A builder of small assembly and packaging machines needs a compact AC servo motor for its light axes. The motor drives a belt pulley or coupling directly and reports its position to a separate servo amplifier. The axes are horizontal and may coast when power is lost, so no holding brake is wanted.

The motors sit side by side in narrow machine frames. They bolt to a metal plate from behind, so a straight key must reach the mounting screws past the whole motor. Power and position cables, 5.5 to 6.5 mm thick, must unplug at the motor, leave toward the shaft end and be wired by the customer. The machines are wiped down and stand in dusty halls. The motors run all day at rated load.

| Target or limit | Value |
|---|---|
| Yearly volume | 100,000 |
| Rated output | 100 W, 0.32 N m at 3,000 r/min |
| Peak torque, top speed | 0.95 N m, 4,500 r/min |
| Supply | 200 V three-phase from the amplifier; 5 V for position sensing |
| Position feedback | 17 bits a turn, serial |
| Load at the shaft tip | 88 N across and 59 N along the shaft |
| Bearing life with both loads | 15,000 h at 3,000 r/min |
| Mounting face | 40 mm square; two M4 screws on a 46 mm circle; pilot 30 h7, 2.5 mm high |
| Shaft end | plain, 8 h6, tip 25 mm in front of the mounting face |
| Length behind the mounting face | at most 95 mm |
| Height above the shaft axis | at most 40 mm, plugs included |
| Mass | at most 0.6 kg |
| Surroundings | air up to 40 °C, continuous rated torque on a metal plate |
| Protection | IP65, except at the shaft opening |
| Factory cost | at most 40 euros |

## Design

The face, pilot and shaft end are given, so I start with what must fit behind a 40 mm square. At 3,000 r/min, 0.32 N m is 100 W. The tip load matters more to the mechanics than the torque does: 88 N acts 25 mm in front of the face. The 59 N along the shaft needs one bearing that is truly fixed.

**Torque from a 40 mm square**

I take a permanent-magnet rotor inside a twelve-tooth stator. The core is 37.2 mm across its flats, 32.5 mm long and has a 23 mm bore. The rotor is 22.2 mm across, which leaves a 0.4 mm air gap. At the middle of the gap, radius 11.3 mm, peak torque asks for a shear of 0.95 / (2π × 0.0113² × 0.0325) = 36 kPa, and rated torque for 12 kPa. Both are reasonable for neodymium.

Each tooth carries 136 turns of 0.18 mm wire. A turn is about 85 mm long, so a coil has 7.8 Ω. With two coils in series and two parallel stars, a phase also has 7.8 Ω. I estimate 0.4 N m per ampere, which gives 0.32 N m at 0.8 A and 0.96 N m at 2.4 A. At 4,500 r/min the back-EMF of a phase is 0.4 × 471 / 3 = 63 V, or 109 V between lines, well under the supply.

A core of hinged segments could be wound open and packed tighter, but it must then be closed and held round. I keep a closed ring, because one progressive die makes it and cost counts. Its slot mouths are 1.2 mm wide to pass a 0.6 mm winding needle, and 0.8 mm stays free between neighbouring coils. The wire over its enamel still fills about 69 % of each coil's 7.3 mm² side.

For the rotor, ten magnet arcs would cost less material but mean a million placements a year, with pole spacing set by the gluing. One radially oriented ring is magnetised after gluing, so the fixture spaces the poles. At 4,500 r/min its rim moves at 5.2 m/s and the hoop stress is about 0.2 MPa, so it needs no sleeve. The glue is an elastic silicone: the steel core grows with heat, the ring hardly does, and a rigid joint would split it. The glue carries only 950 / (2π × 8.5² × 33.5) = 0.06 MPa in shear. A brass ring at each end can be drilled for balance.

**Holding the shaft**

The front bearing is a 6900 (10 × 22 × 6) and the rear one a 626 (6 × 19 × 6), 49.4 mm apart between centres. The tip is 27.6 mm ahead of the front centre, so that bearing carries 88 × 77 / 49.4 = 137 N and the rear one 49 N. At a rating of 2.7 kN the front one lasts about 42,000 h. The rear one also takes the 59 N and up to 28 N of preload. That makes an equivalent load near 158 N, and with 2.34 kN about 18,000 h.

An 8 mm bore in front would fit tightly along the whole ground shaft end and could score it. A 10 mm bore passes freely over it. The front bearing's 22 mm outside also passes the 23 mm stator bore, so the finished rotor goes in from behind.

I fix the rear bearing and let the front one float against a wave washer, because the position sensor sits at the rear and its gap must stay steady. A push on the shaft goes through the bearing into a steel retainer with three M2 screws. A pull goes into the bracket's shoulder.

The shaft is C45, quenched, tempered and ground. Bending peaks where the 8 mm end meets its step, 22.3 mm from the tip: 88 × 22.3 / 50 = 39 MPa. The notch at the R0.6 fillet raises this about 1.7 times, to 66 MPa, against a fatigue limit near 300 MPa.

**Housing, heat and earth**

An aluminium tube with a 1.5 mm wall would leave room for almost the same core and conduct heat better. It would also need boring and shrinking on, and the winding would still need potting. I mould a thermoset body, bakelite, on to the die-cast front flange and round the wound core in one shot. That shot is housing, potting and the seal to the flange together, and the cost limit decides for it.

The price is heat. Copper loss is 3 × 0.8² × 7.8 = 15 W cold and about 21 W hot; iron loss at 250 Hz comes on top and has to be worked out. Two feet on the flange therefore touch the core directly, and two M2 × 40 screws pull it against them. I estimate 119 °C in the winding before iron loss. The wire is class 155, but the PET slot liners bear only about 130 °C and set the limit; that must be tested. One of these screws also clamps the earth link, so core and flange are bonded metal to metal. The two M3 tie screws carry the bond on to the rear bracket.

A mandrel through the core into the flange's bearing seat keeps the two in line during moulding. The bracket's 24 mm register is bored afterwards, with 0.05 mm of play on the bracket's spigot.

**Seventeen bits**

A magnet and chip on the shaft end would be cheaper, but would have to divide one or a few periods into 131,072. A glass disc with 512 lines needs only 256 steps a line. A nickel-plated steel hub carries the disc 1.4 mm from a reflective sensor under the encoder board. That sensor gives sine, cosine, index and pole signals, but the board has nothing yet that divides the lines or sends the position. Before release it needs an interpolator with a serial driver and a regulator from 5 V to the sensor's 3.3 V, whose room, heat and price have to be worked out.

**Two cables, one direction**

With the plugs in line, the encoder cable would climb over the power plug: 22.7 + 13 + 6.5 = 42.2 mm above the axis, over the limit. Side by side, the encoder cable runs straight past. The cost is a tight passage: a 6.5 mm cable clears the power plug's screw heads by 0.15 mm as drawn. The cover's 0.2 mm of play on its screws can use that up, so the plugs must stand further apart. The narrow encoder hood also makes the customer end the cable's jacket before its front screws.

The power plug's earth pin stands 0.7 mm higher than the phases, so it makes first and breaks last. Both plugs are keyed, and their inserts unlatch for crimping.

**Making and building it**

At this volume, dies and moulds pay. Flange and bracket are die-cast A380, machined only at seats, faces, groove and holes. Laminations, earth link, retainer and balance rings are stamped. Insulators, cover and hoods are PBT-GF30; the gland nuts are PA6. The main walls of cover and hoods have 0.5 to 1° of draft. Bearings, magnet, disc, contacts, O-rings and screws are bought.

The core is stacked, insulated and wound, screwed to the flange, connected, tested and moulded in. Wave washer and rotor follow from behind, then the bracket with its bearing, then the tie screws. Board holder, hub, disc and board come next, and the disc is centred on the turning shaft before its glue sets. Five leads in a loop let the cover come off by 40 mm. Guards on the cover block the tie screws, so nobody disturbs the encoder's setting by accident. The winding can't be repaired once potted.

**Check against the brief**

- Volume: the processes suit 100,000 a year.
- Rated and peak torque: not shown; 0.96 against 0.95 N m rests on an estimate, so torque per ampere has to be worked out from the magnet's flux, then tested.
- Top speed on 200 V: met on paper, 109 V between lines.
- 5 V supply: not met until the board has its regulator.
- Feedback: 512 × 256 = 131,072 counts would do, but not met yet, as the encoder board can neither divide the lines nor send the position; accuracy to be tested.
- Shaft loads: met, 66 MPa at the shaft's root against about 300 MPa, and (59 + 28) / 3 = 29 N on each retainer screw, little for an M2.
- Bearing life: met by calculation, 18,000 h at the rear bearing against 15,000 h.
- Mounting face and shaft end: met, with a 40 mm square, 46 mm circle, pilot 30 h7 by 2.5 mm and shaft 8 h6 to 25 mm; the 8 mm diameter itself is 21.7 mm long. Flutes in two corners let the key through, and the plugs stay within the width.
- Length behind the face: met, 82.4 of 95 mm.
- Height above the axis: met, 35.7 of 40 mm at the power hood.
- Mass: met by calculation, less than 0.54 of 0.6 kg.
- Rated torque in 40 °C air: not shown without the iron loss; then to be tested, with the encoder's temperature, since its sensor and connectors bear 105 °C.
- IP65: to be tested with cables fitted. The shaft opening has a 0.3 mm gap and no lip seal.
- Cost: not shown; parts, tools and assembly have to be costed against 40 euros before release. The closed core, the one-shot body and the cast and moulded pieces serve it; the ring magnet and the glass disc work against it.

design.py (build123d, millimetres) builds the pieces and their assembly, and ends with product, the parts list, where each made piece names the folder of its shop programs. Its other words: bodies: what moves as one, the first standing still; joins: how the copies of a body hold; joints: a tree, each at 0 in the pose drawn; flexible: thin and springy; cables: drawn only; order: each copy with the way it comes from, and how far; show: about six seconds of the product at work; stands: false if it is held, hung or bolted down; mounted: what a wall, door or bench holds; in_place: wound, tied or threaded where it sits; carries: the load of its use; yearly: how many are made in a year; spec: the ratings, loads, sizes and flows of such a product; drives: what moves each axis; tools: tool points with their payload; tolerances: datums, sizes and fits that matter, by piece. Part 1 of 2:

FILE: design.py
"""AC servo motor, 40 mm frame, 100 W, with a 17-bit optical encoder and two right-angle plugs.

Motor pieces are drawn with Z along the shaft (from the mounting face toward the encoder) and Y up.
Plug pieces are drawn with Z up from their seat and the gland toward -X.
"""

import functools
from math import cos, radians, sin, tan

from build123d import *


# ---- Frame, and stations along the shaft from the mounting face
FRAME = 40
AXIS_HEIGHT = FRAME / 2
BOLT_R = 23  # 40 mm servo flange: two M4 on a 46 circle
CORNER = BOLT_R * cos(radians(45))
MOUNT_AT = [(CORNER, CORNER), (-CORNER, -CORNER)]
TIE_AT = [(-CORNER, CORNER), (CORNER, -CORNER)]
FLANGE_T = 5
BODY_END = 48
BRACKET_END = 59.5
MOTOR_END = 82.4
DIE_DRAFT, MOULD_DRAFT, LONG_DRAFT = 2, 1, 0.55
LEAD_IN = 0.3
KNURL_BITE, GLUE_LINE, GATE_SCAR = 0.05, 0.05, 0.2

# ---- Front flange
FLANGE_R = 2.5
PILOT_D, PILOT_H = 29.99, 2.5  # 30 h7
MOUNT_HOLE_D = 4.5
SHAFT_HOLE_D = 10
FOOT_IN, FOOT_END = 17.75, 7.4  # two feet carry the core, earth it and take its heat
END_TROUGH, END_TROUGH_DEPTH = (12.8, 18.4), 1.1  # room for resin under the end turns

# ---- Bearings (bore, outside, width, inner ring's outside) and preload
FRONT_BEARING = (10, 22, 6, 13.8)  # 6900, floating
REAR_BEARING = (6, 19, 6, 10.2)  # 626, fixed
FRONT_BEARING_Z, REAR_BEARING_Z = -0.4, 49
FRONT_BORE_D, REAR_BORE_D = 22.01, 19.02  # 22 H7; the rear one leaves room for its retaining compound
WAVE_D, WAVE_BORE, WAVE_T, WAVE_GAP, WAVE_PRESS = 21.4, 16.6, 0.2, 1, 0.4  # 20 N, and 12 to 28 N over the tolerances
RETAINER_D, RETAINER_BORE, RETAINER_T, RETAINER_SCREW_R = 27.2, 15.6, 1, 11.5
RETAINER_ANGLES = (60, 180, 300)
RETAINER_Z = REAR_BEARING_Z + REAR_BEARING[2]

# ---- Stator
TEETH = 12
TOOTH_PITCH = 360 / TEETH
TOOTH_ANGLES = [TOOTH_PITCH * (k + 0.5) for k in range(TEETH)]
LAMINATIONS, LAMINATION_T = 65, 0.5
STACK = LAMINATIONS * LAMINATION_T
CORE_Z = 9
CORE_END = CORE_Z + STACK
CORE_FLATS, CORE_RELIEF_R, TIE_RELIEF_R, BORE_D = 37.2, 4.9, 3.4, 23
TOOTH_W, TIP_BACK, SLOT_FLOOR, SLOT_MOUTH, SLOT_R = 2.8, 12.1, 16.7, 1.2, 0.4  # tip and floor are square to the slot's middle
NEEDLE_WAY = 0.8  # stays free between two coils for the 0.6 mm winding needle; the body's resin fills it
CORE_SCREW_R, CORE_SCREW_ANGLES, CORE_HOLE_D = 19.4, (120, 300), 2.2  # the first is the earth screw
PEG_D, PEG_H, PEG_R, PEG_ANGLES, PEG_LUG_R = 1.2, 1.5, 18.2, (30, 60, 210, 240), 1.2
LINER_T, LINER_LAP, WEDGE_W = 0.2, 1.5, 3  # liners and wedges reach this far into both insulators
LINER_L = STACK + 2 * LINER_LAP
SADDLE_T, INSULATOR_R, SHELF_H, SHELF_W, SHELF_BACK, STAND_OFF = 1.6, 17.55, 2.6, 4.4, 18.2, 0.4
COIL_IN, COIL_OUT, COIL_END_H = TIP_BACK + 2 * LINER_T, SLOT_FLOOR - LINER_T, (3.1, 3.6)  # the end turns rise outward
WIRE_D, TURNS = 0.18, 136  # 0.217 over grade 2 enamel: 69 % of a coil side's 7.3 mm2
TERMINAL_D, TERMINAL_L, TERMINAL_DEPTH, TERMINAL_R, TERMINAL_SPREAD = 0.6, 3.7, 1.3, 17.5, 4.6  # spread: degrees from the tooth's middle
TERMINAL_ANGLES = [a + side * TERMINAL_SPREAD for a in TOOTH_ANGLES for side in (-1, 1)]
TERMINAL_Z = CORE_END + SHELF_H - TERMINAL_DEPTH
LINK_Z, LINK_T, LINK_BORE = CORE_END + COIL_END_H[1] + STAND_OFF, 0.8, 26.6  # connection board
LINK_TAB_W, LINK_TAB_TOP, LINK_PLAY = 8.4, 21.8, 0.2
EARTH_T, EARTH_W, EARTH_EYE_R = 0.5, 2.2, 1.8  # earth link

# ---- Moulded body
BODY_W, FLUTE_R, FLUTE_FLARE, EDGE_R = 39.7, 3.6, 10, 0.5
PAD_Z, PAD_FAR, PAD_TOP = 31, 6.8, 22.7
TIE_HOLE_D = 3.4
REGISTER_D, REGISTER_DEPTH, SPIGOT_D, SPIGOT_H = 24, 2.8, 23.95, 2.5
CLOCK_D, CLOCK_H, CLOCK_R, CLOCK_ANGLE = 2.2, 1.5, 19.2, 120  # a peg that clocks the rear bracket

# ---- Rear bracket and encoder cover
SEAL_D, SEAL_CORD, SEAL_GROOVE_W, SEAL_GROOVE_H = 31, 1, 1.5, 0.8  # O-ring 31 x 1
SEAL_GROOVE_R = (SEAL_D + SEAL_GROOVE_W) / 2 - 0.1
TOP_HALF, SIDE_HALF, WAIST_R, SHOULDER_R = 12.5, 12.9, 19.7, 2.4
BRACKET_L, BRACKET_DRAFT = BRACKET_END - BODY_END, 1.4
LUG_L, LUG_R, TIE_SEAT, TIE_SEAT_D = 5, 3.65, 2.5, 5.7
REAR_FLUTE_R = 3.1
BRACKET_BORE_D, RECESS_D = 14.5, 27.4
TROUGH, TROUGH_DEPTH, CORING_D, CORING_DEPTH = (13, 14.4), 2.4, 3, 6.6  # cored from both faces
CORING_AT = [(x * a, y * b) for a, b in ((8.4, 16.2), (16.4, 4.6)) for x in (-1, 1) for y in (-1, 1)]
GASKET_T, GASKET_GAP, BEAD_W = 1, 0.8, 0.8
COVER_L = MOTOR_END - BRACKET_END
COVER_WALL, COVER_FLOOR, COVER_BORE_D, COVER_FILLET = 1.6, 2.9, 32.4, 1.1
COVER_DEPTH = COVER_L - COVER_FLOOR
ARM_HALF, SIDE_ROOM_HALF = 10.4, 6.4
COVER_SCREW_AT = [(x * 17, y * 9.8) for x in (-1, 1) for y in (-1, 1)]
COVER_HOLE_D, FOOT_R, SEAT_Z, SEAT_R = 2.9, 2.15, 20.3, 3.2
RIB_W, RIB_Y, RIB_Z = 5, 17.3, 5.4  # under the plug's thread inserts
TAB_Z, TAB_T, TAB_R, TAB_RIM, TAB_RECESS = 3.8, 2.4, 1.8, 0.9, 1
STEPS = [(-6.5, 12.9, 2.9, 22.4, 20.6), (-4.6, 12.85, 4.2, 21.2, 21.8)]  # socket seat: near and far edge, front, rear, top

# ---- Rotor
SHAFT_D, SHAFT_TIP, SHAFT_END = 7.995, -25, 62  # 8 h6
STEP_D, STEP_Z, STEP_R = 9.4, -2.7, 0.6
CENTRE_D, CENTRE_PILOT_D, CENTRE_DEPTH = 4.2, 2, 4.5
FRONT_SEAT_D, RING_SEAT_D, REAR_SEAT_D, HUB_SEAT_D = 10.004, 12.54, 6.004, 5.98  # bearing seats k5; ring seats u6, so that the brass stays tight when hot
RELIEF_W, RELIEF_DEPTH, RING_SEAT_END = 0.8, 0.15, 47.8
POLES, ROTOR_CORE_D, ROTOR_D, MAGNET_OVERHANG = 10, 17, 22.2, 0.5
ROTOR_Z, ROTOR_END = CORE_Z - MAGNET_OVERHANG, CORE_END + MAGNET_OVERHANG
RING_D, RING_BORE, RING_T = 22.1, 12.5, 2.5

# ---- Encoder
HUB_D, HUB_BORE, HUB_DEPTH, HUB_WEB, HUB_FLANGE_D, HUB_FLANGE_T, HUB_SEAT = 9, 6, 7.3, 2, 18, 2, 10.2
DISC_D, DISC_BORE, DISC_T, DISC_PLAY = 25, 10, 1, 0.2
HOLDER_D, HOLDER_WALL, HOLDER_H, HOLDER_BORE, HOLDER_PILOT_H = 32.1, 2.3, 9, 24.6, 1.4
HOLDER_SCREW_R, HOLDER_ANGLES, COLUMN_D = 15.6, (0, 108, 252), 4.4
DOWEL_D, DOWEL_DEPTH, DOWEL_R, DOWEL_ANGLES = 1.2, 2, 15.1, (180, 305)
BOARD_D, BOARD_T, BOARD_LOBE_R, BOARD_HOLE_D = 31.4, 1, 2.4, 2.2
BOARD_Z = BRACKET_END + HOLDER_H
SENSOR_AT, SENSOR_W, SENSOR_T = (0, -10.5), 4, 0.9
HEADER_AT, HEADER_SIZE, HEADER_PITCH, MATED_H = (3.7, 1), (7, 3, 4.7), 1, 6.2  # Molex Pico-Clasp, clear of the driver at the nearest screw

# ---- Plugs
POWER_Z, POWER_X = 39.3, -7.9
POWER_BASE, POWER_HOOD, POWER_AXIS = (14.6, 20.6, 2.7), (11.2, 17.8, 13), 7.1
POWER_SCREW_AT = [(x * 5.5, y * 8.1) for x in (-1, 1) for y in (-1, 1)]
POWER_NECK_D, POWER_SHOULDER, POWER_SCALLOP_R, CROWN_R = 9.4, -10.4, 2, 3
TONGUE_W, TONGUE_L = 4.4, 4
POWER_NUT_D, POWER_NUT_GRIP, POWER_NUT_L, POWER_NUT_TIP, RIBS, RIB_L, RIB_GROOVE_R = 11.6, 6.2, 9.4, 8.2, 32, 5, 0.35
POCKET, POCKET_R, WIRE_ROOM, POCKET_H, CARRIER_TOP = (8.2, 15.2), 3.9, (7.9, 13.4), 10.6, 6.6
SHROUD_H, SHROUD_WALL, SOCKET_FOOT, SOCKET_PLAY = 4.4, 0.9, 1.1, 0.2
GATE_POCKET_W, GATE_POCKET_DEPTH = 2, 0.5  # in the carrier's head, for the gate's vestige on the shroud's rim
KEY_W, KEY_H, KEY_FLAT = 1.2, 1, 0.7  # a rib keys the plug to its socket, and a flat keys each insert to its housing
CREEP_GROOVE = (3.6, 1, 0.5)  # between the pins, for 3 mm of creepage
POWER_PIN_D, POWER_PIN_R, POWER_PIN_Y, POWER_PIN_H, PIN_POINT = 1, 1, 20.6, 3.6, 0.3
POWER_PIN_AT = [3 * (k - 1.5) for k in range(4)]  # earth, U, V, W
EARTH_PIN_Y = 20.2  # lower than the phases, so that the earth link passes under the socket's foot
POWER_PIN_DROP, EARTH_PIN_DROP, POWER_PIN_REACH = PAD_TOP - POWER_PIN_Y, PAD_TOP - EARTH_PIN_Y, TERMINAL_Z + TERMINAL_L - POWER_Z
EARTH_PIN_H, EARTH_PIN_REACH = 4.3, CORE_END + EARTH_T + 1.2 - POWER_Z  # the earth makes first and breaks last
CONTACT_D, CONTACT_SUNK, CARRIER_PLAY = 1.8, 0.8, 0.2  # sunk at both ends, for 2.7 mm of creepage
LANCE_W, LANCE_L, LANCE_OUT, BRIDGE = 0.6, 2.4, 0.4, (4, 5.1)
LATCH_W, LATCH_T, LATCH_SLOT, BARB, BARB_L, BARB_W = 3, 0.7, 1, 0.5, 1.2, 2  # the inserts pull out of the hoods for crimping
POWER_LATCH, SIGNAL_LATCH = (3.85, 5.3, 8.6), (3.45, 4.3, 7.9)  # the arm's back, its root and its barb
SIGNAL_Z, SIGNAL_X, SIGNAL_Y = 72.8, 5.1, STEPS[-1][-1]  # its cable runs straight past the power plug and that plug's screws
SIGNAL_BASE, SIGNAL_AXIS, SIGNAL_SHOULDER = (15.8, 15.4, 5.4), 6.4, -10.1
BARREL_R, BARREL_END, BARREL_BACK_R, BARREL_CROWN_R, BARREL_FALL = 6.3, 7.5, 3, 6, 0.9
SIGNAL_SCREW_AT = [(x * 5.2, y * 5.3) for x in (-1, 1) for y in (-1, 1)]
SIGNAL_SCALLOP_R = 1.9
THROAT_W, THROAT_X = 4.8, -7.3  # between the front screws only the cores pass; the cable's jacket ends before it
SIGNAL_NUT_D, SIGNAL_NUT_GRIP, SIGNAL_NUT_CONE, SIGNAL_NUT_L, SIGNAL_NUT_TIP, SPANNER_FLATS = 12.4, 7.2, 9, 11, 9.2, 10.6
KNURLS, KNURL_L, KNURL_R = 48, 4.4, 0.2
WAY_D, WAY_FLANGE_D, WAY_FLANGE_T, WAY_TAIL, WAY_PITCH, WAY_ROOM_H = 8.4, 9.4, 0.8, 4.6, 1.8, 9.4  # nine-way inserts
WAY_SHELL_H, WAY_SHELL_WALL, WAY_PIN_D, WAY_PIN_H = 3.4, 0.6, 0.5, 2.6
PLUG_SEAL_D, SEAL_HOLD = 9.5, 0.1  # each plug's recess is tight round its seal, which so stays in it
GLAND_THREAD, GLAND_PITCH, GLAND_L, GLAND_BORE = 9, 0.75, 5, 6.6  # M9 x 0.75, for cables of 5.5 to 6.5
NUT_TRAVEL, RUN_OUT, NUT_TAP, NUT_CORE_D, NUT_CORE_L = 1.3, 1.2, 5.3, 8.25, 6.5  # the nuts stand loose; their travel closes the bush
BUSH_D, BUSH_BORE, BUSH_L, BUSH_LAND = 8.2, 6.4, 3.6, 0.25
NUT_SEAT = GLAND_L - NUT_TRAVEL + BUSH_L
PLUG_HOLE_D, INSERT_D, INSERT_L = 2.3, 3, 3

# ---- Screws (thread, length, head diameter, head height)
TIE_SCREW, TIE_WASHER = (3, 50, 5.5, 3), 0.7  # JIS B1176, with a captive spring washer
COVER_SCREW = (2.5, 25, 5, 2.1)
SHORT_SCREW, PLUG_SCREW, BOARD_SCREW = (2, 5, 3.5, 1.3), (2, 8, 3.5, 1.3), (2, 14, 3.5, 1.3)  # JIS B1111
SEMS_SCREW, CORE_SCREW, SEMS_WASHER = (2, 6, 3.5, 1.3), (2, 40, 3.5, 1.3), 0.8  # JIS B1188, with captive washers
HUB_SCREW = (3, 8, 5.5, 3)
HUB_TAP, COVER_TAP, M2_TAP, FOOT_TAP = (7, 8.5), (5.6, 6.8), (4.6, 5.4), (7.3, 7.95)  # depth of thread and of drill

LOW = (Align.CENTER, Align.CENTER, Align.MIN)
HIGH = (Align.CENTER, Align.CENTER, Align.MAX)


def polar(r, angle):
    return r * cos(radians(angle)), r * sin(radians(angle))


def lean(depth, draft=MOULD_DRAFT):
    """How far a drafted wall moves in over that depth."""
    return depth * tan(radians(draft))


def level(z, sketch):
    return Plane.XY.offset(z) * sketch


def half_section(*points):
    """The section of a round piece, from (radius, z) points."""
    with BuildSketch(Plane.XZ) as section:
        Polygon(*points, align=None)
    return section.sketch


def rounded(width, height, radius, inset=0):
    with BuildSketch() as outline:
        RectangleRounded(width - 2 * inset, height - 2 * inset, radius - inset)
    return outline.sketch


def tapped_hole(d, pitch, depths):
    """A blind tapped hole from z = 0 down, with the tap drill's end."""
    thread, drilled = depths
    core = (d - pitch) / 2
    with BuildPart() as hole:
        revolve(half_section((0, 0), (d / 2, 0), (d / 2, -thread), (core, -thread), (core, -drilled), (0, -drilled - core / tan(radians(59)))))
    return hole.part


def trough_section(radii, depth, face, way, draft):
    """The section of a cast ring groove that goes that way from a face."""
    (inner, outer), slope, mouth, floor = radii, lean(depth + 1, draft), face - way, face + way * depth
    with BuildSketch(Plane.XZ) as section:
        Polygon((inner - slope, mouth), (outer + slope, mouth), (outer, floor), (inner, floor), align=None)
        fillet([v for v in section.vertices() if abs(v.Y - floor) < 0.01], 0.6)
    return section.sketch


# ======== Housing


def flange_outline(z):
    return level(z, rounded(FRAME, FRAME, FLANGE_R, lean(FLANGE_T - z, DIE_DRAFT)))


def core_foot_outline(z):
    inset = lean(z - FLANGE_T, DIE_DRAFT)
    size = CORE_FLATS / 2 - FOOT_END - 2 * inset
    with BuildSketch() as outline:
        with Locations((-FOOT_END - inset, FOOT_END + inset)):
            Rectangle(size, size, align=(Align.MAX, Align.MIN))
        Circle(FOOT_IN + inset, mode=Mode.SUBTRACT)
        with Locations(TIE_AT[0]):
            Circle(TIE_RELIEF_R + inset, mode=Mode.SUBTRACT)
        fillet(outline.vertices(), EDGE_R)
    return level(z, outline.sketch)


def flange_feet(top):
    """The feet stand in the tie screws' corners, outside the front insulator."""
    with BuildPart() as foot:
        loft([core_foot_outline(FLANGE_T - END_TROUGH_DEPTH), core_foot_outline(top)], ruled=True)
    with BuildPart() as feet, PolarLocations(0, 2):
        add(foot.part)
    return feet.part


def end_trough():
    return trough_section(END_TROUGH, END_TROUGH_DEPTH, FLANGE_T, -1, 15)


def make_front_flange():
    floor = FRONT_BEARING_Z - WAVE_GAP
    with BuildPart() as flange:
        loft([flange_outline(0), flange_outline(FLANGE_T)], ruled=True)
        chamfer(flange.edges().group_by(Axis.Z)[0], LEAD_IN)
        revolve(end_trough(), mode=Mode.SUBTRACT)
        add(flange_feet(CORE_Z))
        # Pilot
        revolve(half_section((0, -PILOT_H), (PILOT_D / 2 - LEAD_IN, -PILOT_H), (PILOT_D / 2, LEAD_IN - PILOT_H), (PILOT_D / 2, 0), (0, 0)))
        # Bearing bore and shaft hole
        revolve(half_section((0, -PILOT_H), (SHAFT_HOLE_D / 2, -PILOT_H), (SHAFT_HOLE_D / 2, floor), (FRONT_BORE_D / 2, floor),
                             (FRONT_BORE_D / 2, FLANGE_T - LEAD_IN), (FRONT_BORE_D / 2 + LEAD_IN, FLANGE_T), (0, FLANGE_T)), mode=Mode.SUBTRACT)
        with Locations(*MOUNT_AT):
            Hole(MOUNT_HOLE_D / 2)
        with Locations(*TIE_AT):
            Hole(TIE_SCREW[0] / 2)
        with Locations(*[(*polar(CORE_SCREW_R, a), CORE_Z) for a in CORE_SCREW_ANGLES]):
            add(tapped_hole(2, 0.4, FOOT_TAP), mode=Mode.SUBTRACT)
    return flange.part


def flute_outline(radius, flare=0, reach=8):
    """The two flutes that let a key reach the mounting screws."""
    foot, wall = Vector(polar(radius, 270 - flare)), Vector(polar(reach, -flare))
    with BuildSketch() as flute:
        with BuildLine():
            edge = Polyline(foot, foot + wall, (reach, reach), ((foot + wall).Y, (foot + wall).X), (foot.Y, foot.X))
            RadiusArc(edge @ 0, edge @ 1, radius)
        make_face()
    with BuildSketch() as flutes:
        for place, angle in zip(MOUNT_AT, (0, 180)):
            with Locations(place):
                add(flute.sketch, rotation=angle)
    return flutes.sketch


def body_outline():
    with BuildSketch() as outline:
        RectangleRounded(BODY_W, BODY_W, BODY_W / 2 - CORNER)
        add(flute_outline(FLUTE_R, FLUTE_FLARE), mode=Mode.SUBTRACT)
        fillet([v for v in outline.vertices() if v.X * v.Y > 0 and max(abs(v.X), abs(v.Y)) > BODY_W / 2 - 0.01], 2 * EDGE_R)
    return outline.sketch


def pad_block():
    """The connector pad; its front and far side lean in."""
    near, slope = -BODY_W / 2, lean(PAD_TOP - CORNER)
    with BuildPart() as pad:
        with BuildSketch(Plane.XY.offset(PAD_Z - slope)) as end:
            Polygon((near, CORNER), (PAD_FAR + slope, CORNER), (PAD_FAR, PAD_TOP), (near, PAD_TOP), align=None)
            fillet(end.vertices().group_by(Axis.Y)[-1], EDGE_R)
        extrude(amount=BODY_END - PAD_Z + slope)
        split(bisect_by=Plane((0, PAD_TOP, PAD_Z), z_dir=(0, -lean(1), 1)))
    return pad.part


def core_outline():
    with BuildSketch() as outline:
        Rectangle(CORE_FLATS, CORE_FLATS)
        add(flute_outline(CORE_RELIEF_R, FLUTE_FLARE), mode=Mode.SUBTRACT)
        with Locations(*TIE_AT):
            Circle(TIE_RELIEF_R, mode=Mode.SUBTRACT)
        fillet([v for v in outline.vertices() if max(abs(v.X), abs(v.Y)) > CORE_FLATS / 2 - 0.01], EDGE_R)
    return outline.sketch


def relieved_disc(radius):
    """A disc that keeps clear of the body's flutes."""
    with BuildSketch() as disc:
        Circle(radius)
        with Locations(*MOUNT_AT):
            Circle(BOLT_R - SHELF_BACK, mode=Mode.SUBTRACT)
    return disc.sketch


def link_outline():
    with BuildSketch() as outline:
        add(relieved_disc(CORE_FLATS / 2))
        with Locations((POWER_X + POWER_PIN_AT[2], LINK_TAB_TOP)):
            RectangleRounded(LINK_TAB_W, LINK_TAB_TOP / 3, 1, align=(Align.CENTER, Align.MAX))
        Circle(LINK_BORE / 2, mode=Mode.SUBTRACT)
    return outline.sketch


# The plugs' seats, as the motor's pieces see them
POWER_SEAT = Plane((POWER_X, PAD_TOP, POWER_Z), x_dir=(0, 0, 1), z_dir=(0, 1, 0)).location
SIGNAL_SEAT = Plane((SIGNAL_X, SIGNAL_Y, SIGNAL_Z), x_dir=(0, 0, 1), z_dir=(0, 1, 0)).location


# The core's two ends, and the seats of its two screws
CORE_FRONT, CORE_REAR = Pos(Z=CORE_Z) * Rot(Z=90) * Rot(X=180), Pos(Z=CORE_END)
CORE_SCREW_AT = [Pos(*polar(CORE_SCREW_R, a), CORE_END + link) for a, link in zip(CORE_SCREW_ANGLES, (EARTH_T, 0))]


@functools.cache
def wound_stator():
    """The room that flange, wound core, board, pins and socket take in the resin.

    The shot pots the winding right through; the resin in the slots, between the wires and in gaps under 1.2 is counted with this room.
    """
    (low, high), inner, outer, rim = COIL_END_H, crossing(COIL_IN), crossing(COIL_OUT), INSULATOR_R + GATE_SCAR
    with BuildPart() as room:
        # Core, end turns and insulators
        extrude(level(CORE_Z, core_outline()), STACK)
        revolve(half_section((0, CORE_Z - low), (inner, CORE_Z - low), (outer, CORE_Z - high), (rim, CORE_Z - high), (rim, LINK_Z),
                             (LINK_BORE / 2, LINK_Z), (LINK_BORE / 2, CORE_END + high), (inner, CORE_END + low), (0, CORE_END + low)))
        extrude(level(CORE_END, relieved_disc(SHELF_BACK + 0.35)), SHELF_H)
        with Locations(CORE_FRONT, CORE_REAR), Locations(*[polar(PEG_R, a) for a in PEG_ANGLES]):
            Cylinder(PEG_LUG_R, SADDLE_T, align=LOW)
        with BuildSketch(Plane.XY.offset(CORE_Z)):
            with PolarLocations((FOOT_END + LEAD_IN + FOOT_IN / 2) / cos(radians(45)), 2, 135, rotate=False):
                Rectangle(FOOT_IN, FOOT_IN)
            Circle(FOOT_IN + EDGE_R, mode=Mode.INTERSECT)
        extrude(amount=-high)
        Hole(BORE_D / 2)
        # Board, terminal pins, earth link and the core screws' heads
        extrude(level(LINK_Z, link_outline()), LINK_T)
        with Locations(*[(*polar(TERMINAL_R, a), TERMINAL_Z) for a in TERMINAL_ANGLES]):
            Cylinder(TERMINAL_D / 2, TERMINAL_L, align=LOW)
        extrude(level(CORE_END, earth_link_outline()), EARTH_T)
        with BuildSketch(Plane.XY.offset(CORE_END)), PolarLocations((INSULATOR_R + CORE_SCREW_R) / 2, 2, CORE_SCREW_ANGLES[0]):
            SlotCenterToCenter(CORE_SCREW_R - INSULATOR_R, CORE_SCREW[2] + 0.2)
        extrude(amount=EARTH_T + SEMS_WASHER + CORE_SCREW[3])
        # Socket and flange
        with Locations(POWER_SEAT):
            with Locations(*[(0, y) for y in POWER_PIN_AT[1:]]):
                add(make_power_pin())
            with Locations((0, POWER_PIN_AT[0])):
                add(make_earth_pin())
            add(socket_block())
        add(make_front_flange())
        with Locations(*[(*polar(CORE_SCREW_R, a), CORE_Z) for a in CORE_SCREW_ANGLES]):
            add(tapped_hole(2, 0.4, FOOT_TAP))
    return room.part


@functools.cache
def moulded_body():
    """The body is moulded on to the flange and round the core; pins from the rear keep the tie screws' way free."""
    length, floor, slope = BODY_END - FLANGE_T, BODY_END - REGISTER_DEPTH, lean(REGISTER_DEPTH)
    r, register = BORE_D / 2, REGISTER_D / 2 - 0.1
    with BuildPart() as body:
        extrude(level(FLANGE_T, body_outline()), length)
        add(pad_block())
        revolve(end_trough())
        with Locations((*polar(CLOCK_R, CLOCK_ANGLE), BODY_END)):
            Cone(CLOCK_D / 2, CLOCK_D / 2 - lean(CLOCK_H, 3), CLOCK_H, align=LOW)
        add(wound_stator(), mode=Mode.SUBTRACT)
        # The mandrel centres flange and core, and leaves stock in the register
        revolve(half_section((0, FLANGE_T), (r - slope, FLANGE_T), (r, CORE_Z - COIL_END_H[0]), (r, CORE_END + COIL_END_H[0]), (r + slope, floor),
                             (register - slope, floor), (register, BODY_END), (0, BODY_END)), mode=Mode.SUBTRACT)
        with Locations(*[(x, y, FLANGE_T) for x, y in TIE_AT]):
            Cone(TIE_HOLE_D / 2 - 0.1, TIE_HOLE_D / 2 - 0.1 + lean(length, LONG_DRAFT), length, align=LOW, mode=Mode.SUBTRACT)
        with Locations(POWER_SEAT), Locations(*POWER_SCREW_AT):
            Cylinder(INSERT_D / 2, INSERT_L, align=HIGH, mode=Mode.SUBTRACT)
    return body.part


def make_stator_body():
    r, floor = REGISTER_D / 2, BODY_END - REGISTER_DEPTH
    with BuildPart() as body:
        add(moulded_body())
        # The bracket's register is bored true to the core
        revolve(half_section((0, floor), (r, floor), (r, BODY_END - LEAD_IN), (r + LEAD_IN, BODY_END), (0, BODY_END)), mode=Mode.SUBTRACT)
    return body.part


def cross_outline(inset, fluted=True):
    """The section of bracket and cover: notched for the tie screws, fluted for the mounting screws."""
    half, top, side = FRAME / 2 - inset, TOP_HALF - inset, SIDE_HALF - inset
    with BuildSketch() as outline:
        Polygon((half, half), (-top, half), (-top, side), (-half, side), (-half, -half), (top, -half), (top, -side), (half, -side), align=None)
        fillet([v for v in outline.vertices() if abs(abs(v.X) - half) + abs(abs(v.Y) - side) < 0.01], SHOULDER_R - inset)
        fillet([v for v in outline.vertices() if abs(abs(v.X) - top) + abs(abs(v.Y) - half) < 0.01], 2 * EDGE_R - inset)
        Circle(WAIST_R - inset)
        if fluted:
            add(flute_outline(REAR_FLUTE_R + inset), mode=Mode.SUBTRACT)
            fillet([v for v in outline.vertices() if v.X * v.Y > 0 and max(abs(v.X), abs(v.Y)) > half - 0.01], 2 * EDGE_R - inset)
    return outline.sketch


def bracket_flutes(start, end):
    """The flutes narrow from the body's to the cover's."""
    outline = lambda part: flute_outline(FLUTE_R + (REAR_FLUTE_R - FLUTE_R) * part, FLUTE_FLARE * (1 - part))
    with BuildPart() as flutes:
        for k in range(2):
            loft([level(z, outline(z / BRACKET_L).faces().sort_by(Axis.X)[k]) for z in (start, end)], ruled=True)
    return flutes.part


def bracket_blank(stock=0):
    """The bracket's outside as cast, with stock on both faces."""
    lug_w = 2 * LUG_R + 4
    with BuildPart() as blank:
        loft([level(z, cross_outline(lean(z, BRACKET_DRAFT), fluted=False)) for z in (-stock, BRACKET_L + stock)], ruled=True)
        for x, y in TIE_AT:
            inward = 1 - (lug_w / 2 - LUG_R) / CORNER
            loft([Pos(x * inward, y * inward, z) * rounded(lug_w, lug_w, LUG_R, lean(z, BRACKET_DRAFT)) for z in (-stock, LUG_L)], ruled=True)
        add(bracket_flutes(-1, BRACKET_L + 1), mode=Mode.SUBTRACT)
        # Coring, against porosity
        revolve(trough_section(TROUGH, TROUGH_DEPTH, 0, 1, 4), mode=Mode.SUBTRACT)
        with BuildPart(mode=Mode.PRIVATE) as pin:
            Cone(CORING_D / 2 - lean(CORING_DEPTH, 3.5), CORING_D / 2 + lean(1, 3.5), CORING_DEPTH + 1, align=LOW)
            fillet(pin.edges().sort_by(Axis.Z)[0], 0.6)
        with Locations(*[(x, y, BRACKET_L - CORING_DEPTH) for x, y in CORING_AT]):
            add(pin.part, mode=Mode.SUBTRACT)
    return blank.part


def make_rear_bracket():
    shoulder, floor = REAR_BEARING_Z - BODY_END, RETAINER_Z - BODY_END
    with BuildPart() as bracket:
        add(bracket_blank())
        with BuildSketch():
            Circle(SEAL_GROOVE_R + SEAL_GROOVE_W / 2)
            Circle(SEAL_GROOVE_R - SEAL_GROOVE_W / 2, mode=Mode.SUBTRACT)
        extrude(amount=SEAL_GROOVE_H, mode=Mode.SUBTRACT)
        revolve(half_section((0, -SPIGOT_H), (SPIGOT_D / 2 - LEAD_IN, -SPIGOT_H), (SPIGOT_D / 2, LEAD_IN - SPIGOT_H), (SPIGOT_D / 2, 0), (0, 0)))
        # Bearing bore, and the recess that centres the encoder
        revolve(half_section((0, -SPIGOT_H), (BRACKET_BORE_D / 2, -SPIGOT_H), (BRACKET_BORE_D / 2, shoulder), (REAR_BORE_D / 2, shoulder),
                             (REAR_BORE_D / 2, floor - LEAD_IN), (REAR_BORE_D / 2 + LEAD_IN, floor), (RECESS_D / 2, floor),
                             (RECESS_D / 2, BRACKET_L - LEAD_IN), (RECESS_D / 2 + LEAD_IN, BRACKET_L), (0, BRACKET_L)), mode=Mode.SUBTRACT)
        with Locations(*[(x, y, LUG_L) for x, y in TIE_AT]):
            CounterBoreHole(TIE_HOLE_D / 2, TIE_SEAT_D / 2, LUG_L - TIE_SEAT, LUG_L)
        with Locations(*[(x, y, BRACKET_L) for x, y in COVER_SCREW_AT]):
            add(tapped_hole(2.5, 0.45, COVER_TAP), mode=Mode.SUBTRACT)
        with Locations(*[(*polar(HOLDER_SCREW_R, a), BRACKET_L) for a in HOLDER_ANGLES], *[(*polar(RETAINER_SCREW_R, a), floor) for a in RETAINER_ANGLES]):
            add(tapped_hole(2, 0.4, M2_TAP), mode=Mode.SUBTRACT)
        with Locations((*polar(DOWEL_R, DOWEL_ANGLES[0]), BRACKET_L)):
            Hole((DOWEL_D + 0.1) / 2, DOWEL_DEPTH)
        with Locations(Pos(*polar(CLOCK_R, CLOCK_ANGLE)) * Rot(X=180)):
            CounterSinkHole((CLOCK_D + 0.1) / 2, CLOCK_D / 2 + LEAD_IN, CLOCK_H + 0.5, 90)
    return bracket.part


def room_outline(inset):
    """The inside of the encoder cover."""
    half = FRAME / 2 - COVER_WALL
    with BuildSketch() as outline:
        Circle(COVER_BORE_D / 2 - inset)
        add(rounded(2 * ARM_HALF, 2 * half, 1.5, inset))
        add(rounded(2 * half, 2 * SIDE_ROOM_HALF, 1.5, inset))
    return outline.sketch


def screw_seats(grow, z):
    """The four notches in the cover's back, from z rearward."""
    with BuildPart() as seats:
        with BuildSketch(Plane.XY.offset(z)):
            with Locations(*[(x * (1 + SEAT_R / abs(x)), y * (1 + SEAT_R / abs(y))) for x, y in COVER_SCREW_AT]):
                RectangleRounded(4 * SEAT_R + 2 * grow, 4 * SEAT_R + 2 * grow, SEAT_R + grow)
        extrude(amount=COVER_L - z + 1, taper=-MOULD_DRAFT)
    return seats.part


def on_cover_floor(bosses):
    """The cover's floor with these bosses on it, filleted at their roots."""
    with BuildPart() as floor:
        with Locations((0, 0, COVER_DEPTH)):
            Box(2 * FRAME, 2 * FRAME, FRAME, align=LOW)
        add(bosses)
        fillet([e for root in floor.faces().filter_by(Plane.XY).sort_by(SortBy.AREA)[-2].inner_wires() for e in root.edges()], COVER_FILLET)
    return floor.part


@functools.cache
def cover_room():
    with BuildPart() as ribs:
        with BuildSketch(Plane.XY.offset(RIB_Z)):
            with Locations(*[(SIGNAL_X + y, RIB_Y) for x, y in SIGNAL_SCREW_AT if x > 0]):
                RectangleRounded(RIB_W, RIB_W, 0.8, align=(Align.CENTER, Align.MIN))
        extrude(amount=COVER_DEPTH, taper=-LONG_DRAFT)
    with BuildPart() as room:
        loft([level(z, room_outline(lean(z - GASKET_GAP))) for z in (0, COVER_DEPTH)], ruled=True)
        fillet(room.edges().group_by(Axis.Z)[-1], COVER_FILLET)
        for bosses in (screw_seats(COVER_WALL, SEAT_Z - COVER_WALL), ribs.part):
            add(on_cover_floor(bosses), mode=Mode.SUBTRACT)
    return room.part


def tab_outline(inset):
    """A guard behind each tie screw, which keeps the maker's setting of the encoder from being disturbed."""
    size = 10
    with BuildSketch() as outline:
        with PolarLocations((FRAME / 2 - 0.15 - size / 2) / cos(radians(45)), 2, 135, rotate=False):
            add(rounded(size, size, TAB_R, inset))
    return outline.sketch


def foot_outline(play=0):
    """The four corners round the cover's screws, outside the gasket's bead."""
    with BuildSketch() as feet:
        with Locations(*[(x * (1 + FOOT_R / abs(x)), y * (1 + FOOT_R / abs(y))) for x, y in COVER_SCREW_AT]):
            add(rounded(4 * FOOT_R, 4 * FOOT_R, FOOT_R, -play))
    return feet.sketch


def socket_seat():
    """The hole for the encoder's socket, with the flat that clocks it."""
    with BuildPart() as seat:
        extrude(way_outline(-GLUE_LINE), -WAY_TAIL - 0.3)
        Cylinder(WAY_FLANGE_D / 2 + GLUE_LINE, WAY_FLANGE_T, align=HIGH)
    return seat.part


def make_encoder_cover():
    skin = [level(z, cross_outline(lean(z - GASKET_GAP))) for z in (GASKET_GAP, COVER_L)]
    with BuildPart() as cover:
        extrude(level(TAB_Z, tab_outline(0)), TAB_T)
        extrude(level(TAB_Z, tab_outline(TAB_RIM)), TAB_RECESS, mode=Mode.SUBTRACT)
        loft(skin, ruled=True)
        chamfer(cover.faces().sort_by(Axis.Z)[-1].edges(), LEAD_IN)
        # Stepped seat of the socket
        base = FRAME / 2 - 1
        for near, far, front, rear, top in STEPS:
            with BuildSketch(Plane(((near + far) / 2, base, (front + rear) / 2), x_dir=(1, 0, 0), z_dir=(0, 1, 0))):
                RectangleRounded(far - near, rear - front, 1)
            extrude(amount=top - base, taper=MOULD_DRAFT)
        add(cover_room(), mode=Mode.SUBTRACT)
        add(screw_seats(0, SEAT_Z), mode=Mode.SUBTRACT)
        # Feet stop on the bracket and set the gasket's squeeze
        with BuildSketch():
            add(foot_outline())
            add(cross_outline(0), mode=Mode.INTERSECT)
        extrude(amount=GASKET_GAP)
        with Locations(*COVER_SCREW_AT):
            Cone(COVER_HOLE_D / 2 + lean(SEAT_Z, LONG_DRAFT), COVER_HOLE_D / 2, SEAT_Z, align=LOW, mode=Mode.SUBTRACT)
        with Locations(Pos(0, 0, -BRACKET_END) * SIGNAL_SEAT):
            add(socket_seat(), mode=Mode.SUBTRACT)
            with Locations(*SIGNAL_SCREW_AT):
                Cylinder(INSERT_D / 2, INSERT_L + 0.5, align=HIGH, mode=Mode.SUBTRACT)
    return cover.part


def make_cover_gasket():
    with BuildPart() as gasket:
        with BuildSketch():
            add(cross_outline(0))
            add(room_outline(0), mode=Mode.SUBTRACT)
            add(foot_outline(0.05), mode=Mode.SUBTRACT)
        extrude(amount=GASKET_GAP)
        # The bead is what the cover squeezes
        with BuildSketch(Plane.XY.offset(GASKET_GAP)):
            add(room_outline(-0.2 - BEAD_W))
            add(room_outline(-0.2), mode=Mode.SUBTRACT)
        extrude(amount=GASKET_T - GASKET_GAP)
    return gasket.part


# ======== Stator


def slot_room(inset=0):
    """One slot without its mouth, between the teeth on either side of the X axis."""
    half = radians(TOOTH_PITCH / 2)
    side = [(x, x * tan(half) - (TOOTH_W / 2 + inset) / cos(half)) for x in (TIP_BACK + inset, SLOT_FLOOR - inset)]
    with BuildSketch() as slot:
        Polygon(*[(x, -y) for x, y in side], *reversed(side), align=None)
        fillet(slot.vertices(), SLOT_R - inset)
    return slot.sketch


def slot_rooms():
    with BuildSketch() as slots, PolarLocations(0, TEETH):
        add(slot_room())
    return slots.sketch


def slot_mouths(count=TEETH):
    with BuildSketch() as mouths, PolarLocations(TIP_BACK + LINER_T, count):
        Rectangle(2, SLOT_MOUTH, align=(Align.MAX, Align.CENTER))
    return mouths.sketch


def slot_outline():
    with BuildSketch() as slot:
        add(slot_room())
        add(slot_mouths(1))
    return slot.sketch


def crossing(depth):
    """Where a wire that lies at this depth of the slot crosses the tooth's end."""
    half = radians(TOOTH_PITCH / 2)
    return depth / cos(half) - (TOOTH_W / 2 + LINER_T) * tan(half)


def coil_wall(depth):
    """The line that such wires follow all round."""
    with BuildSketch() as wall:
        RegularPolygon(depth, TEETH, major_radius=False, rotation=TOOTH_PITCH / 2)
        RegularPolygon(crossing(depth), TEETH, major_radius=False, mode=Mode.INTERSECT)
    return wall.sketch


def make_lamination():
    with BuildPart() as lamination:
        with BuildSketch():
            add(core_outline())
            Circle(BORE_D / 2, mode=Mode.SUBTRACT)
            with PolarLocations(0, TEETH):
                add(slot_outline(), mode=Mode.SUBTRACT)
            with Locations(*[polar(PEG_R, a) for a in PEG_ANGLES]):
                Circle(PEG_D / 2, mode=Mode.SUBTRACT)
            with Locations(*[polar(CORE_SCREW_R, a) for a in CORE_SCREW_ANGLES]):
                Circle(CORE_HOLE_D / 2, mode=Mode.SUBTRACT)
        extrude(amount=LAMINATION_T)
    return lamination.part


def insulator_rim(terminals):
    """An insulator's outer wall and its pegs' lugs. At the rear it carries the board, and has a shelf behind each tooth for two pins."""
    with BuildPart() as rim:
        Cylinder(INSULATOR_R, COIL_END_H[1] + terminals * STAND_OFF, align=LOW)
        with Locations(*[polar(PEG_R, a) for a in PEG_ANGLES]):
            Cylinder(PEG_LUG_R, SADDLE_T, align=LOW)
        if terminals:
            with BuildSketch() as shelves, PolarLocations(SHELF_BACK, TEETH, TOOTH_ANGLES[0]):
                Rectangle(SHELF_BACK - COIL_IN, SHELF_W, align=(Align.MAX, Align.CENTER))
            extrude(shelves.sketch, SHELF_H)
            extrude(level(SHELF_H, shelves.sketch), SHELF_H, mode=Mode.SUBTRACT)
        extrude(coil_wall(COIL_OUT), 2 * SHELF_H, mode=Mode.SUBTRACT)
    return rim.part


def end_insulator(terminals):
    """One ring covers the ends of all teeth. The liners reach into its slots, and its walls stop them."""
    with BuildPart() as insulator:
        add(insulator_rim(terminals))
        extrude(coil_wall(TIP_BACK + LINER_T), COIL_END_H[0])
        Cylinder(INSULATOR_R, SADDLE_T - EDGE_R, align=LOW)
        with BuildPart(mode=Mode.PRIVATE) as saddle:
            Box(SLOT_FLOOR + LINER_T, TOOTH_W, SADDLE_T, align=(Align.MIN, Align.CENTER, Align.MIN))
            fillet(saddle.edges().filter_by(Axis.X).group_by(Axis.Z)[-1], EDGE_R)
        with PolarLocations(0, TEETH, TOOTH_ANGLES[0]):
            add(saddle.part)
        extrude(slot_rooms(), SADDLE_T, mode=Mode.SUBTRACT)
        extrude(slot_mouths(), COIL_END_H[0], mode=Mode.SUBTRACT)
        Hole(BORE_D / 2)
        with BuildPart(mode=Mode.PRIVATE) as peg:
            Cylinder((PEG_D + KNURL_BITE) / 2, PEG_H, align=HIGH)
            chamfer(peg.edges().sort_by(Axis.Z)[0], LEAD_IN)
        with Locations(*[polar(PEG_R, a) for a in PEG_ANGLES]):
            add(peg.part)
        if terminals:
            with Locations(*[(*polar(TERMINAL_R, a), SHELF_H) for a in TERMINAL_ANGLES]):
                Hole((TERMINAL_D - KNURL_BITE) / 2, TERMINAL_DEPTH)
    return insulator.part


def make_tooth_insulator():
    return end_insulator(terminals=False)


def make_terminal_insulator():
    return end_insulator(terminals=True)


def make_slot_liner():
    """One folded film lines floor, flanks and tooth tips."""
    with BuildPart() as liner:
        with BuildSketch():
            add(slot_room())
            add(slot_room(LINER_T), mode=Mode.SUBTRACT)
            add(slot_mouths(1), mode=Mode.SUBTRACT)
        extrude(amount=LINER_L / 2, both=True)
    return liner.part


def make_slot_wedge():
    """A strip of the same film, pushed in after winding; it laps both lips of the liner."""
    with BuildPart() as wedge:
        Box(WEDGE_W, LINER_L, LINER_T, align=LOW)
    return wedge.part


def make_coil():
    """X runs out along the tooth. The turns are drawn as the room that they take."""
    (low, high), inner, outer, half = COIL_END_H, crossing(COIL_IN), crossing(COIL_OUT), radians(TOOTH_PITCH / 2)

    def turn(u):
        side, end = u * tan(half) - NEEDLE_WAY / 2 / cos(half), low + (high - low) * (u - inner) / (outer - inner)
        return Plane.YZ.offset(u) * rounded(2 * side, STACK + 2 * end, end - SADDLE_T)

    with BuildPart() as coil:
        with BuildSketch(), PolarLocations(0, 2, -TOOTH_PITCH / 2, 2 * TOOTH_PITCH):
            add(slot_room(LINER_T))
        extrude(amount=STACK / 2 + SADDLE_T, both=True)
        with Locations((0, 0, STACK / 2 + SADDLE_T), (0, 0, -STACK / 2 - SADDLE_T - high)):
            Box(outer, SLOT_FLOOR, high, align=(Align.MIN, Align.CENTER, Align.MIN))
        loft([turn(TIP_BACK - 1), turn(SLOT_FLOOR + 1)], ruled=True, mode=Mode.INTERSECT)
        with BuildSketch(Plane.XY.rotated((0, 0, TOOTH_PITCH / 2))):
            add(coil_wall(COIL_OUT))
            add(coil_wall(COIL_IN), mode=Mode.SUBTRACT)
        extrude(amount=STACK, both=True, mode=Mode.INTERSECT)
    return coil.part


def pin_outline(d, length):
    """A knurled pin with both ends pointed; its diameter is that over the knurl."""
    r, point = d / 2, d / 8
    return [(0, 0), (r - point, 0), (r, 2 * point), (r, length - 2 * point), (r - point, length), (0, length)]


def make_terminal_pin():
    with BuildPart() as pin:
        revolve(half_section(*pin_outline(TERMINAL_D, TERMINAL_L)))
    return pin.part


def earth_link_outline():
    """From the earth screw to the socket's earth pin, with a knee that keeps it 1.4 from the pin of phase U."""
    (x, y), pin, half = polar(CORE_SCREW_R, CORE_SCREW_ANGLES[0]), POWER_X + POWER_PIN_AT[0], EARTH_W / 2
    with BuildSketch() as outline:
        Polygon((x - EARTH_EYE_R, y - EARTH_EYE_R), (x + EARTH_EYE_R, y - EARTH_EYE_R), (x + EARTH_EYE_R, y + EARTH_EYE_R), (pin + half, y + EARTH_EYE_R),
                (pin + half, EARTH_PIN_Y + half), (pin - half, EARTH_PIN_Y + half), (pin - half, y + EARTH_EYE_R), align=None)
        fillet([v for v in outline.vertices() if v.X > x], EARTH_EYE_R - 0.1)
        fillet([v for v in outline.vertices() if v.X < x - 1], half - 0.2)
    return outline.sketch


def make_earth_link():
    with BuildPart() as link:
        extrude(earth_link_outline(), EARTH_T)
        with Locations(polar(CORE_SCREW_R, CORE_SCREW_ANGLES[0])):
            Hole(CORE_HOLE_D / 2)
        with Locations((POWER_X + POWER_PIN_AT[0], EARTH_PIN_Y)):
            Hole((POWER_PIN_D + LINK_PLAY) / 2)
    return link.part


def make_connection_board():
    with BuildPart() as board:
        extrude(link_outline(), LINK_T)
        with Locations(*[polar(TERMINAL_R, a) for a in TERMINAL_ANGLES]):
            Hole((TERMINAL_D + LINK_PLAY) / 2)
        with Locations(*[(POWER_X + y, POWER_PIN_Y) for y in POWER_PIN_AT[1:]]):
            Hole((POWER_PIN_D + LINK_PLAY) / 2)
    return board.part

def bent_pin(height, drop, reach):
    with BuildPart() as pin:
        with BuildLine(Plane.XZ) as path:
            FilletPolyline((0, height), (0, -drop), (reach, -drop), radius=POWER_PIN_R)
        with BuildSketch(Plane.XY.offset(height)):
            Circle(POWER_PIN_D / 2)
        sweep(path=path.line)
        chamfer(pin.faces().filter_by(GeomType.PLANE).edges(), PIN_POINT)
    return pin.part


def make_power_pin():
    return bent_pin(POWER_PIN_H, POWER_PIN_DROP, POWER_PIN_REACH)


def make_earth_pin():
    return bent_pin(EARTH_PIN_H, EARTH_PIN_DROP, EARTH_PIN_REACH)


def pocket_outline(inset):
    return rounded(*POCKET, POCKET_R, inset)


def power_key(play=0):
    """The rib on the shroud's front wall, with a ramp at its top; with play, the carrier's groove."""
    wall = SOCKET_PLAY + SHROUD_WALL - POCKET[0] / 2
    crest, ramp = wall + KEY_H + play, 0 if play else LEAD_IN
    depth, width = KEY_H + play + SHROUD_WALL / 2, KEY_W + 2 * play
    with BuildPart() as key:
        loft([Pos(crest - depth / 2, 0, z) * rounded(depth, width, EDGE_R, lean(z)) for z in (0, SHROUD_H + play)], ruled=True)
        if ramp:
            chamfer(key.edges().group_by(Axis.Z)[-1], ramp)
    return key.part


def socket_block():
    """The socket's outside: a foot that tapers up, so that the resin holds it, and the shroud."""
    with BuildPart() as block:
        loft([level(-SOCKET_FOOT, pocket_outline(0)), level(0, pocket_outline(SOCKET_PLAY))], ruled=True)
        extrude(pocket_outline(SOCKET_PLAY), SHROUD_H, taper=MOULD_DRAFT / 2)
    return block.part


def make_power_socket():
    inset = SOCKET_PLAY + SHROUD_WALL
    with BuildPart() as socket:
        add(socket_block())
        loft([level(0, pocket_outline(inset + lean(SHROUD_H))), level(SHROUD_H - 2 * LEAD_IN, pocket_outline(inset)), level(SHROUD_H, pocket_outline(inset - LEAD_IN))],
             ruled=True, mode=Mode.SUBTRACT)
        add(power_key())
        with Locations(*[(0, y) for y in POWER_PIN_AT]):
            Hole((POWER_PIN_D + GLUE_LINE) / 2)
        with Locations(*[(0, (a + b) / 2) for a, b in zip(POWER_PIN_AT, POWER_PIN_AT[1:])]):
            Box(*CREEP_GROOVE, align=HIGH, mode=Mode.SUBTRACT)
    return socket.part


# ======== Rotor


def shaft_steps():
    """The shaft's outline from the tip to the encoder end, as (radius, z). The rotor's core is part of it."""
    shoulder = FRONT_BEARING_Z + FRONT_BEARING[2]
    front, seat, core, rear, hub = (d / 2 for d in (FRONT_SEAT_D, RING_SEAT_D, ROTOR_CORE_D, REAR_SEAT_D, HUB_SEAT_D))
    return [(SHAFT_D / 2 - 0.5, SHAFT_TIP), (SHAFT_D / 2, SHAFT_TIP + 0.5), (SHAFT_D / 2, STEP_Z), (STEP_D / 2, STEP_Z),
            (STEP_D / 2, FRONT_BEARING_Z - 0.5), (front, FRONT_BEARING_Z), (front, shoulder), (seat - 0.2, shoulder), (seat, shoulder + 0.4), (seat, ROTOR_Z),
            (core, ROTOR_Z), (core, ROTOR_END), (seat, ROTOR_END), (seat, RING_SEAT_END - 0.4), (seat - 0.2, RING_SEAT_END), (STEP_D / 2, RING_SEAT_END),
            (STEP_D / 2, REAR_BEARING_Z), (rear, REAR_BEARING_Z), (rear, RETAINER_Z), (hub, RETAINER_Z + 0.2), (hub, SHAFT_END - LEAD_IN), (hub - LEAD_IN, SHAFT_END)]


# Grinding reliefs at the shoulders: seat's diameter, front edge
RELIEFS = [(FRONT_SEAT_D, FRONT_BEARING_Z + FRONT_BEARING[2] - RELIEF_W), (RING_SEAT_D, ROTOR_Z - RELIEF_W), (RING_SEAT_D, ROTOR_END), (REAR_SEAT_D, REAR_BEARING_Z)]


def make_shaft():
    cone = (CENTRE_D - CENTRE_PILOT_D) / 2 / tan(radians(30))
    with BuildPart() as shaft:
        revolve(half_section((0, SHAFT_TIP), *shaft_steps(), (0, SHAFT_END)))
        fillet([e for e in shaft.edges().filter_by(GeomType.CIRCLE) if abs(e.arc_center.Z - STEP_Z) + abs(e.radius - SHAFT_D / 2) < 0.01], STEP_R)
        for d, z in RELIEFS:
            revolve(half_section((d / 2 - RELIEF_DEPTH, z), (d / 2, z), (d / 2, z + RELIEF_W), (d / 2 - RELIEF_DEPTH, z + RELIEF_W)), mode=Mode.SUBTRACT)
        # Centre hole in the tip, thread for the encoder hub
        revolve(half_section((0, SHAFT_TIP), (CENTRE_D / 2, SHAFT_TIP), (CENTRE_PILOT_D / 2, SHAFT_TIP + cone), (CENTRE_PILOT_D / 2, SHAFT_TIP + CENTRE_DEPTH),
                             (0, SHAFT_TIP + CENTRE_DEPTH + CENTRE_PILOT_D / 2 / tan(radians(59)))), mode=Mode.SUBTRACT)
        with Locations((0, 0, SHAFT_END)):
            add(tapped_hole(3, 0.5, HUB_TAP), mode=Mode.SUBTRACT)
    return shaft.part


def ring(outside, bore, height):
    with BuildPart() as part:
        Cylinder(outside / 2, height, align=LOW)
        Hole(bore / 2)
    return part.part


def make_magnet():
    """One ring, magnetised after gluing, so that the fixture spaces its poles."""
    with BuildPart() as magnet:
        add(ring(ROTOR_D, ROTOR_CORE_D + 2 * GLUE_LINE, ROTOR_END - ROTOR_Z))
        chamfer(magnet.edges().filter_by(GeomType.CIRCLE), LEAD_IN)
    return magnet.part


def make_balance_ring():
    return ring(RING_D, RING_BORE, RING_T)


def ball_track(bore, outside, width, play=0):
    with BuildPart() as track, Locations((0, 0, width / 2)):
        Torus((bore + outside) / 4, (outside - bore) / 7 + play)
    return track.part


def make_inner_ring(bore, outside, width, race):
    with BuildPart() as inner:
        add(ring(race, bore, width))
        add(ball_track(bore, outside, width, 0.02), mode=Mode.SUBTRACT)
    return inner.part


def make_outer_ring(bore, outside, width, race):
    """Outer ring, balls and shields; the shields lie back from the faces."""
    land = outside / 2 - (outside - bore) / 6
    with BuildPart() as outer:
        revolve(half_section((race / 2 + 0.05, 0.3), (land, 0.3), (land, 0), (outside / 2 - 0.3, 0), (outside / 2, 0.3), (outside / 2, width - 0.3),
                             (outside / 2 - 0.3, width), (land, width), (land, width - 0.3), (race / 2 + 0.05, width - 0.3)))
        add(ball_track(bore, outside, width))
    return outer.part


def make_wave_washer():
    """Three waves, drawn at their free height."""
    rise = (WAVE_GAP + 2 * WAVE_PRESS - WAVE_T) / 2
    rims = [Edge.make_spline([(*polar(d / 2, a), rise * cos(radians(3 * a)) - WAVE_T / 2) for a in range(0, 360, 15)], periodic=True) for d in (WAVE_BORE, WAVE_D)]
    with BuildPart() as washer:
        add(Solid.extrude(Face.make_surface_from_curves(*rims), (0, 0, WAVE_T)))
    return washer.part


def make_bearing_retainer():
    with BuildPart() as retainer:
        add(ring(RETAINER_D, RETAINER_BORE, RETAINER_T))
        with Locations(*[polar(RETAINER_SCREW_R, a) for a in RETAINER_ANGLES]):
            Hole(BOARD_HOLE_D / 2)
    return retainer.part


# ======== Encoder


def make_encoder_hub():
    top, boss, head = HUB_SEAT + DISC_T, (DISC_BORE - DISC_PLAY) / 2, HUB_DEPTH + HUB_WEB
    with BuildPart() as hub:
        revolve(half_section((HUB_BORE / 2 + LEAD_IN, 0), (HUB_D / 2, 0), (HUB_D / 2, HUB_SEAT - HUB_FLANGE_T), (HUB_FLANGE_D / 2, HUB_SEAT - HUB_FLANGE_T),
                             (HUB_FLANGE_D / 2, HUB_SEAT), (boss, HUB_SEAT), (boss, top - LEAD_IN), (boss - LEAD_IN, top), (HUB_BORE / 2, top),
                             (HUB_BORE / 2, head), (TIE_HOLE_D / 2, head), (TIE_HOLE_D / 2, HUB_DEPTH), (HUB_BORE / 2, HUB_DEPTH), (HUB_BORE / 2, LEAD_IN)))
    return hub.part


def make_code_disc():
    return ring(DISC_D, DISC_BORE, DISC_T)


def make_board_holder():
    outer, pilot, slope = HOLDER_D / 2, RECESS_D / 2 - 0.05, lean(HOLDER_H)
    columns = [polar(HOLDER_SCREW_R, a) for a in HOLDER_ANGLES]
    with BuildPart() as holder:
        revolve(half_section((HOLDER_BORE / 2, -HOLDER_PILOT_H), (pilot - LEAD_IN, -HOLDER_PILOT_H), (pilot, LEAD_IN - HOLDER_PILOT_H), (pilot, 0), (outer, 0),
                             (outer - slope, HOLDER_H), (outer - HOLDER_WALL + slope, HOLDER_H), (outer - HOLDER_WALL, HOLDER_PILOT_H), (HOLDER_BORE / 2, HOLDER_PILOT_H)))
        with Locations(*columns):
            Cone(COLUMN_D / 2 + slope, COLUMN_D / 2, HOLDER_H, align=LOW)
            Cone(PLUG_HOLE_D / 2 + slope / 2, PLUG_HOLE_D / 2, HOLDER_H, align=LOW, mode=Mode.SUBTRACT)
        # One dowel clocks it on the bracket, two locate the board
        with Locations(polar(DOWEL_R, DOWEL_ANGLES[0])):
            Cylinder(DOWEL_D / 2, HOLDER_PILOT_H, align=HIGH)
        with Locations(*[(*polar(DOWEL_R, a), HOLDER_H) for a in DOWEL_ANGLES]):
            Cylinder(DOWEL_D / 2 - 0.05, BOARD_T, align=LOW)
    return holder.part


def board_outline():
    with BuildSketch() as outline:
        Circle(BOARD_D / 2)
        with Locations(*[polar(HOLDER_SCREW_R, a) for a in HOLDER_ANGLES]):
            Circle(BOARD_LOBE_R)
        with Locations(*[Pos(*polar(DOWEL_R + 1, a)) * Rot(Z=a) for a in DOWEL_ANGLES]):
            SlotCenterToCenter(2, DOWEL_D + 0.1, mode=Mode.SUBTRACT)
    return outline.sketch


def make_encoder_board():
    with BuildPart() as board:
        extrude(board_outline(), BOARD_T)
        with Locations(*[polar(HOLDER_SCREW_R, a) for a in HOLDER_ANGLES]):
            Hole(BOARD_HOLE_D / 2)
    return board.part


def make_optical_sensor():
    with BuildPart() as sensor:
        Box(SENSOR_W, SENSOR_W, SENSOR_T, align=HIGH)
    return sensor.part


def make_board_header():
    width, depth, height = HEADER_SIZE
    with BuildPart() as header:
        Box(width, depth, height, align=LOW)
        with Locations((0, 0, 1.3)):
            Box(width - 1, depth - 0.8, height, align=LOW, mode=Mode.SUBTRACT)
    return header.part


def make_lead_plug():
    width, depth, height = HEADER_SIZE
    with BuildPart() as plug:
        with Locations((0, 0, 1.3)):
            Box(width - 0.98, depth - 0.8, height - 1.3, align=LOW)
        with Locations((0, 0, height)):
            Box(width, depth, MATED_H - height, align=LOW)
    return plug.part


# ======== Plugs


def gland_neck(shoulder, height):
    """The threaded neck of a plug, from its shoulder toward -X."""
    with BuildPart() as neck:
        with Locations(Plane((shoulder, 0, height), z_dir=(-1, 0, 0))):
            Cylinder(GLAND_THREAD / 2, GLAND_L, align=LOW)
        chamfer(neck.edges().sort_by(Axis.X)[0], LEAD_IN)
    return neck.part


def gland_bore(shoulder, height):
    depth = GLAND_L - shoulder
    with BuildPart() as bore:
        with Locations(Plane((-depth, 0, height), z_dir=(1, 0, 0))):
            Cone(GLAND_BORE / 2, GLAND_BORE / 2 - lean(depth), depth, align=LOW)
    return bore.part


def scallops(places, radius, z, height):
    """Room for the screw heads and their driver, open toward the corners."""
    with BuildPart() as room:
        with BuildSketch(Plane.XY.offset(z)):
            with Locations(*[(x, y * (1 + radius / abs(y))) for x, y in places]):
                SlotCenterToCenter(2 * radius, 2 * radius, rotation=90)
        extrude(amount=height, taper=-MOULD_DRAFT)
    return room.part


def latch(back, root, barb):
    """An arm on an insert's rear side. Its barb goes in on a ramp of 29 degrees and comes out on one of 60."""
    tip = barb + BARB_L
    with BuildPart() as arm:
        extrude(half_section((back - LATCH_T, root), (back, root), (back, tip), (back - LATCH_T + lean(tip - root), tip)), LATCH_W / 2, both=True)
        extrude(half_section((back, barb), (back + BARB, barb + BARB * tan(radians(30))), (back, tip)), BARB_W / 2, both=True)
    return arm.part


def latch_slot(back, root, barb):
    """What frees that arm from the insert's head, and leaves the way under its barb open."""
    with BuildPart() as slot:
        for x, z in ((back - LATCH_T - LATCH_SLOT, root), (back, 0)):
            with Locations((x, 0, z)):
                Box(LATCH_T + 2 * LATCH_SLOT, LATCH_W + 2 * LATCH_SLOT, barb - z, align=(Align.MIN, Align.CENTER, Align.MIN))
    return slot.part
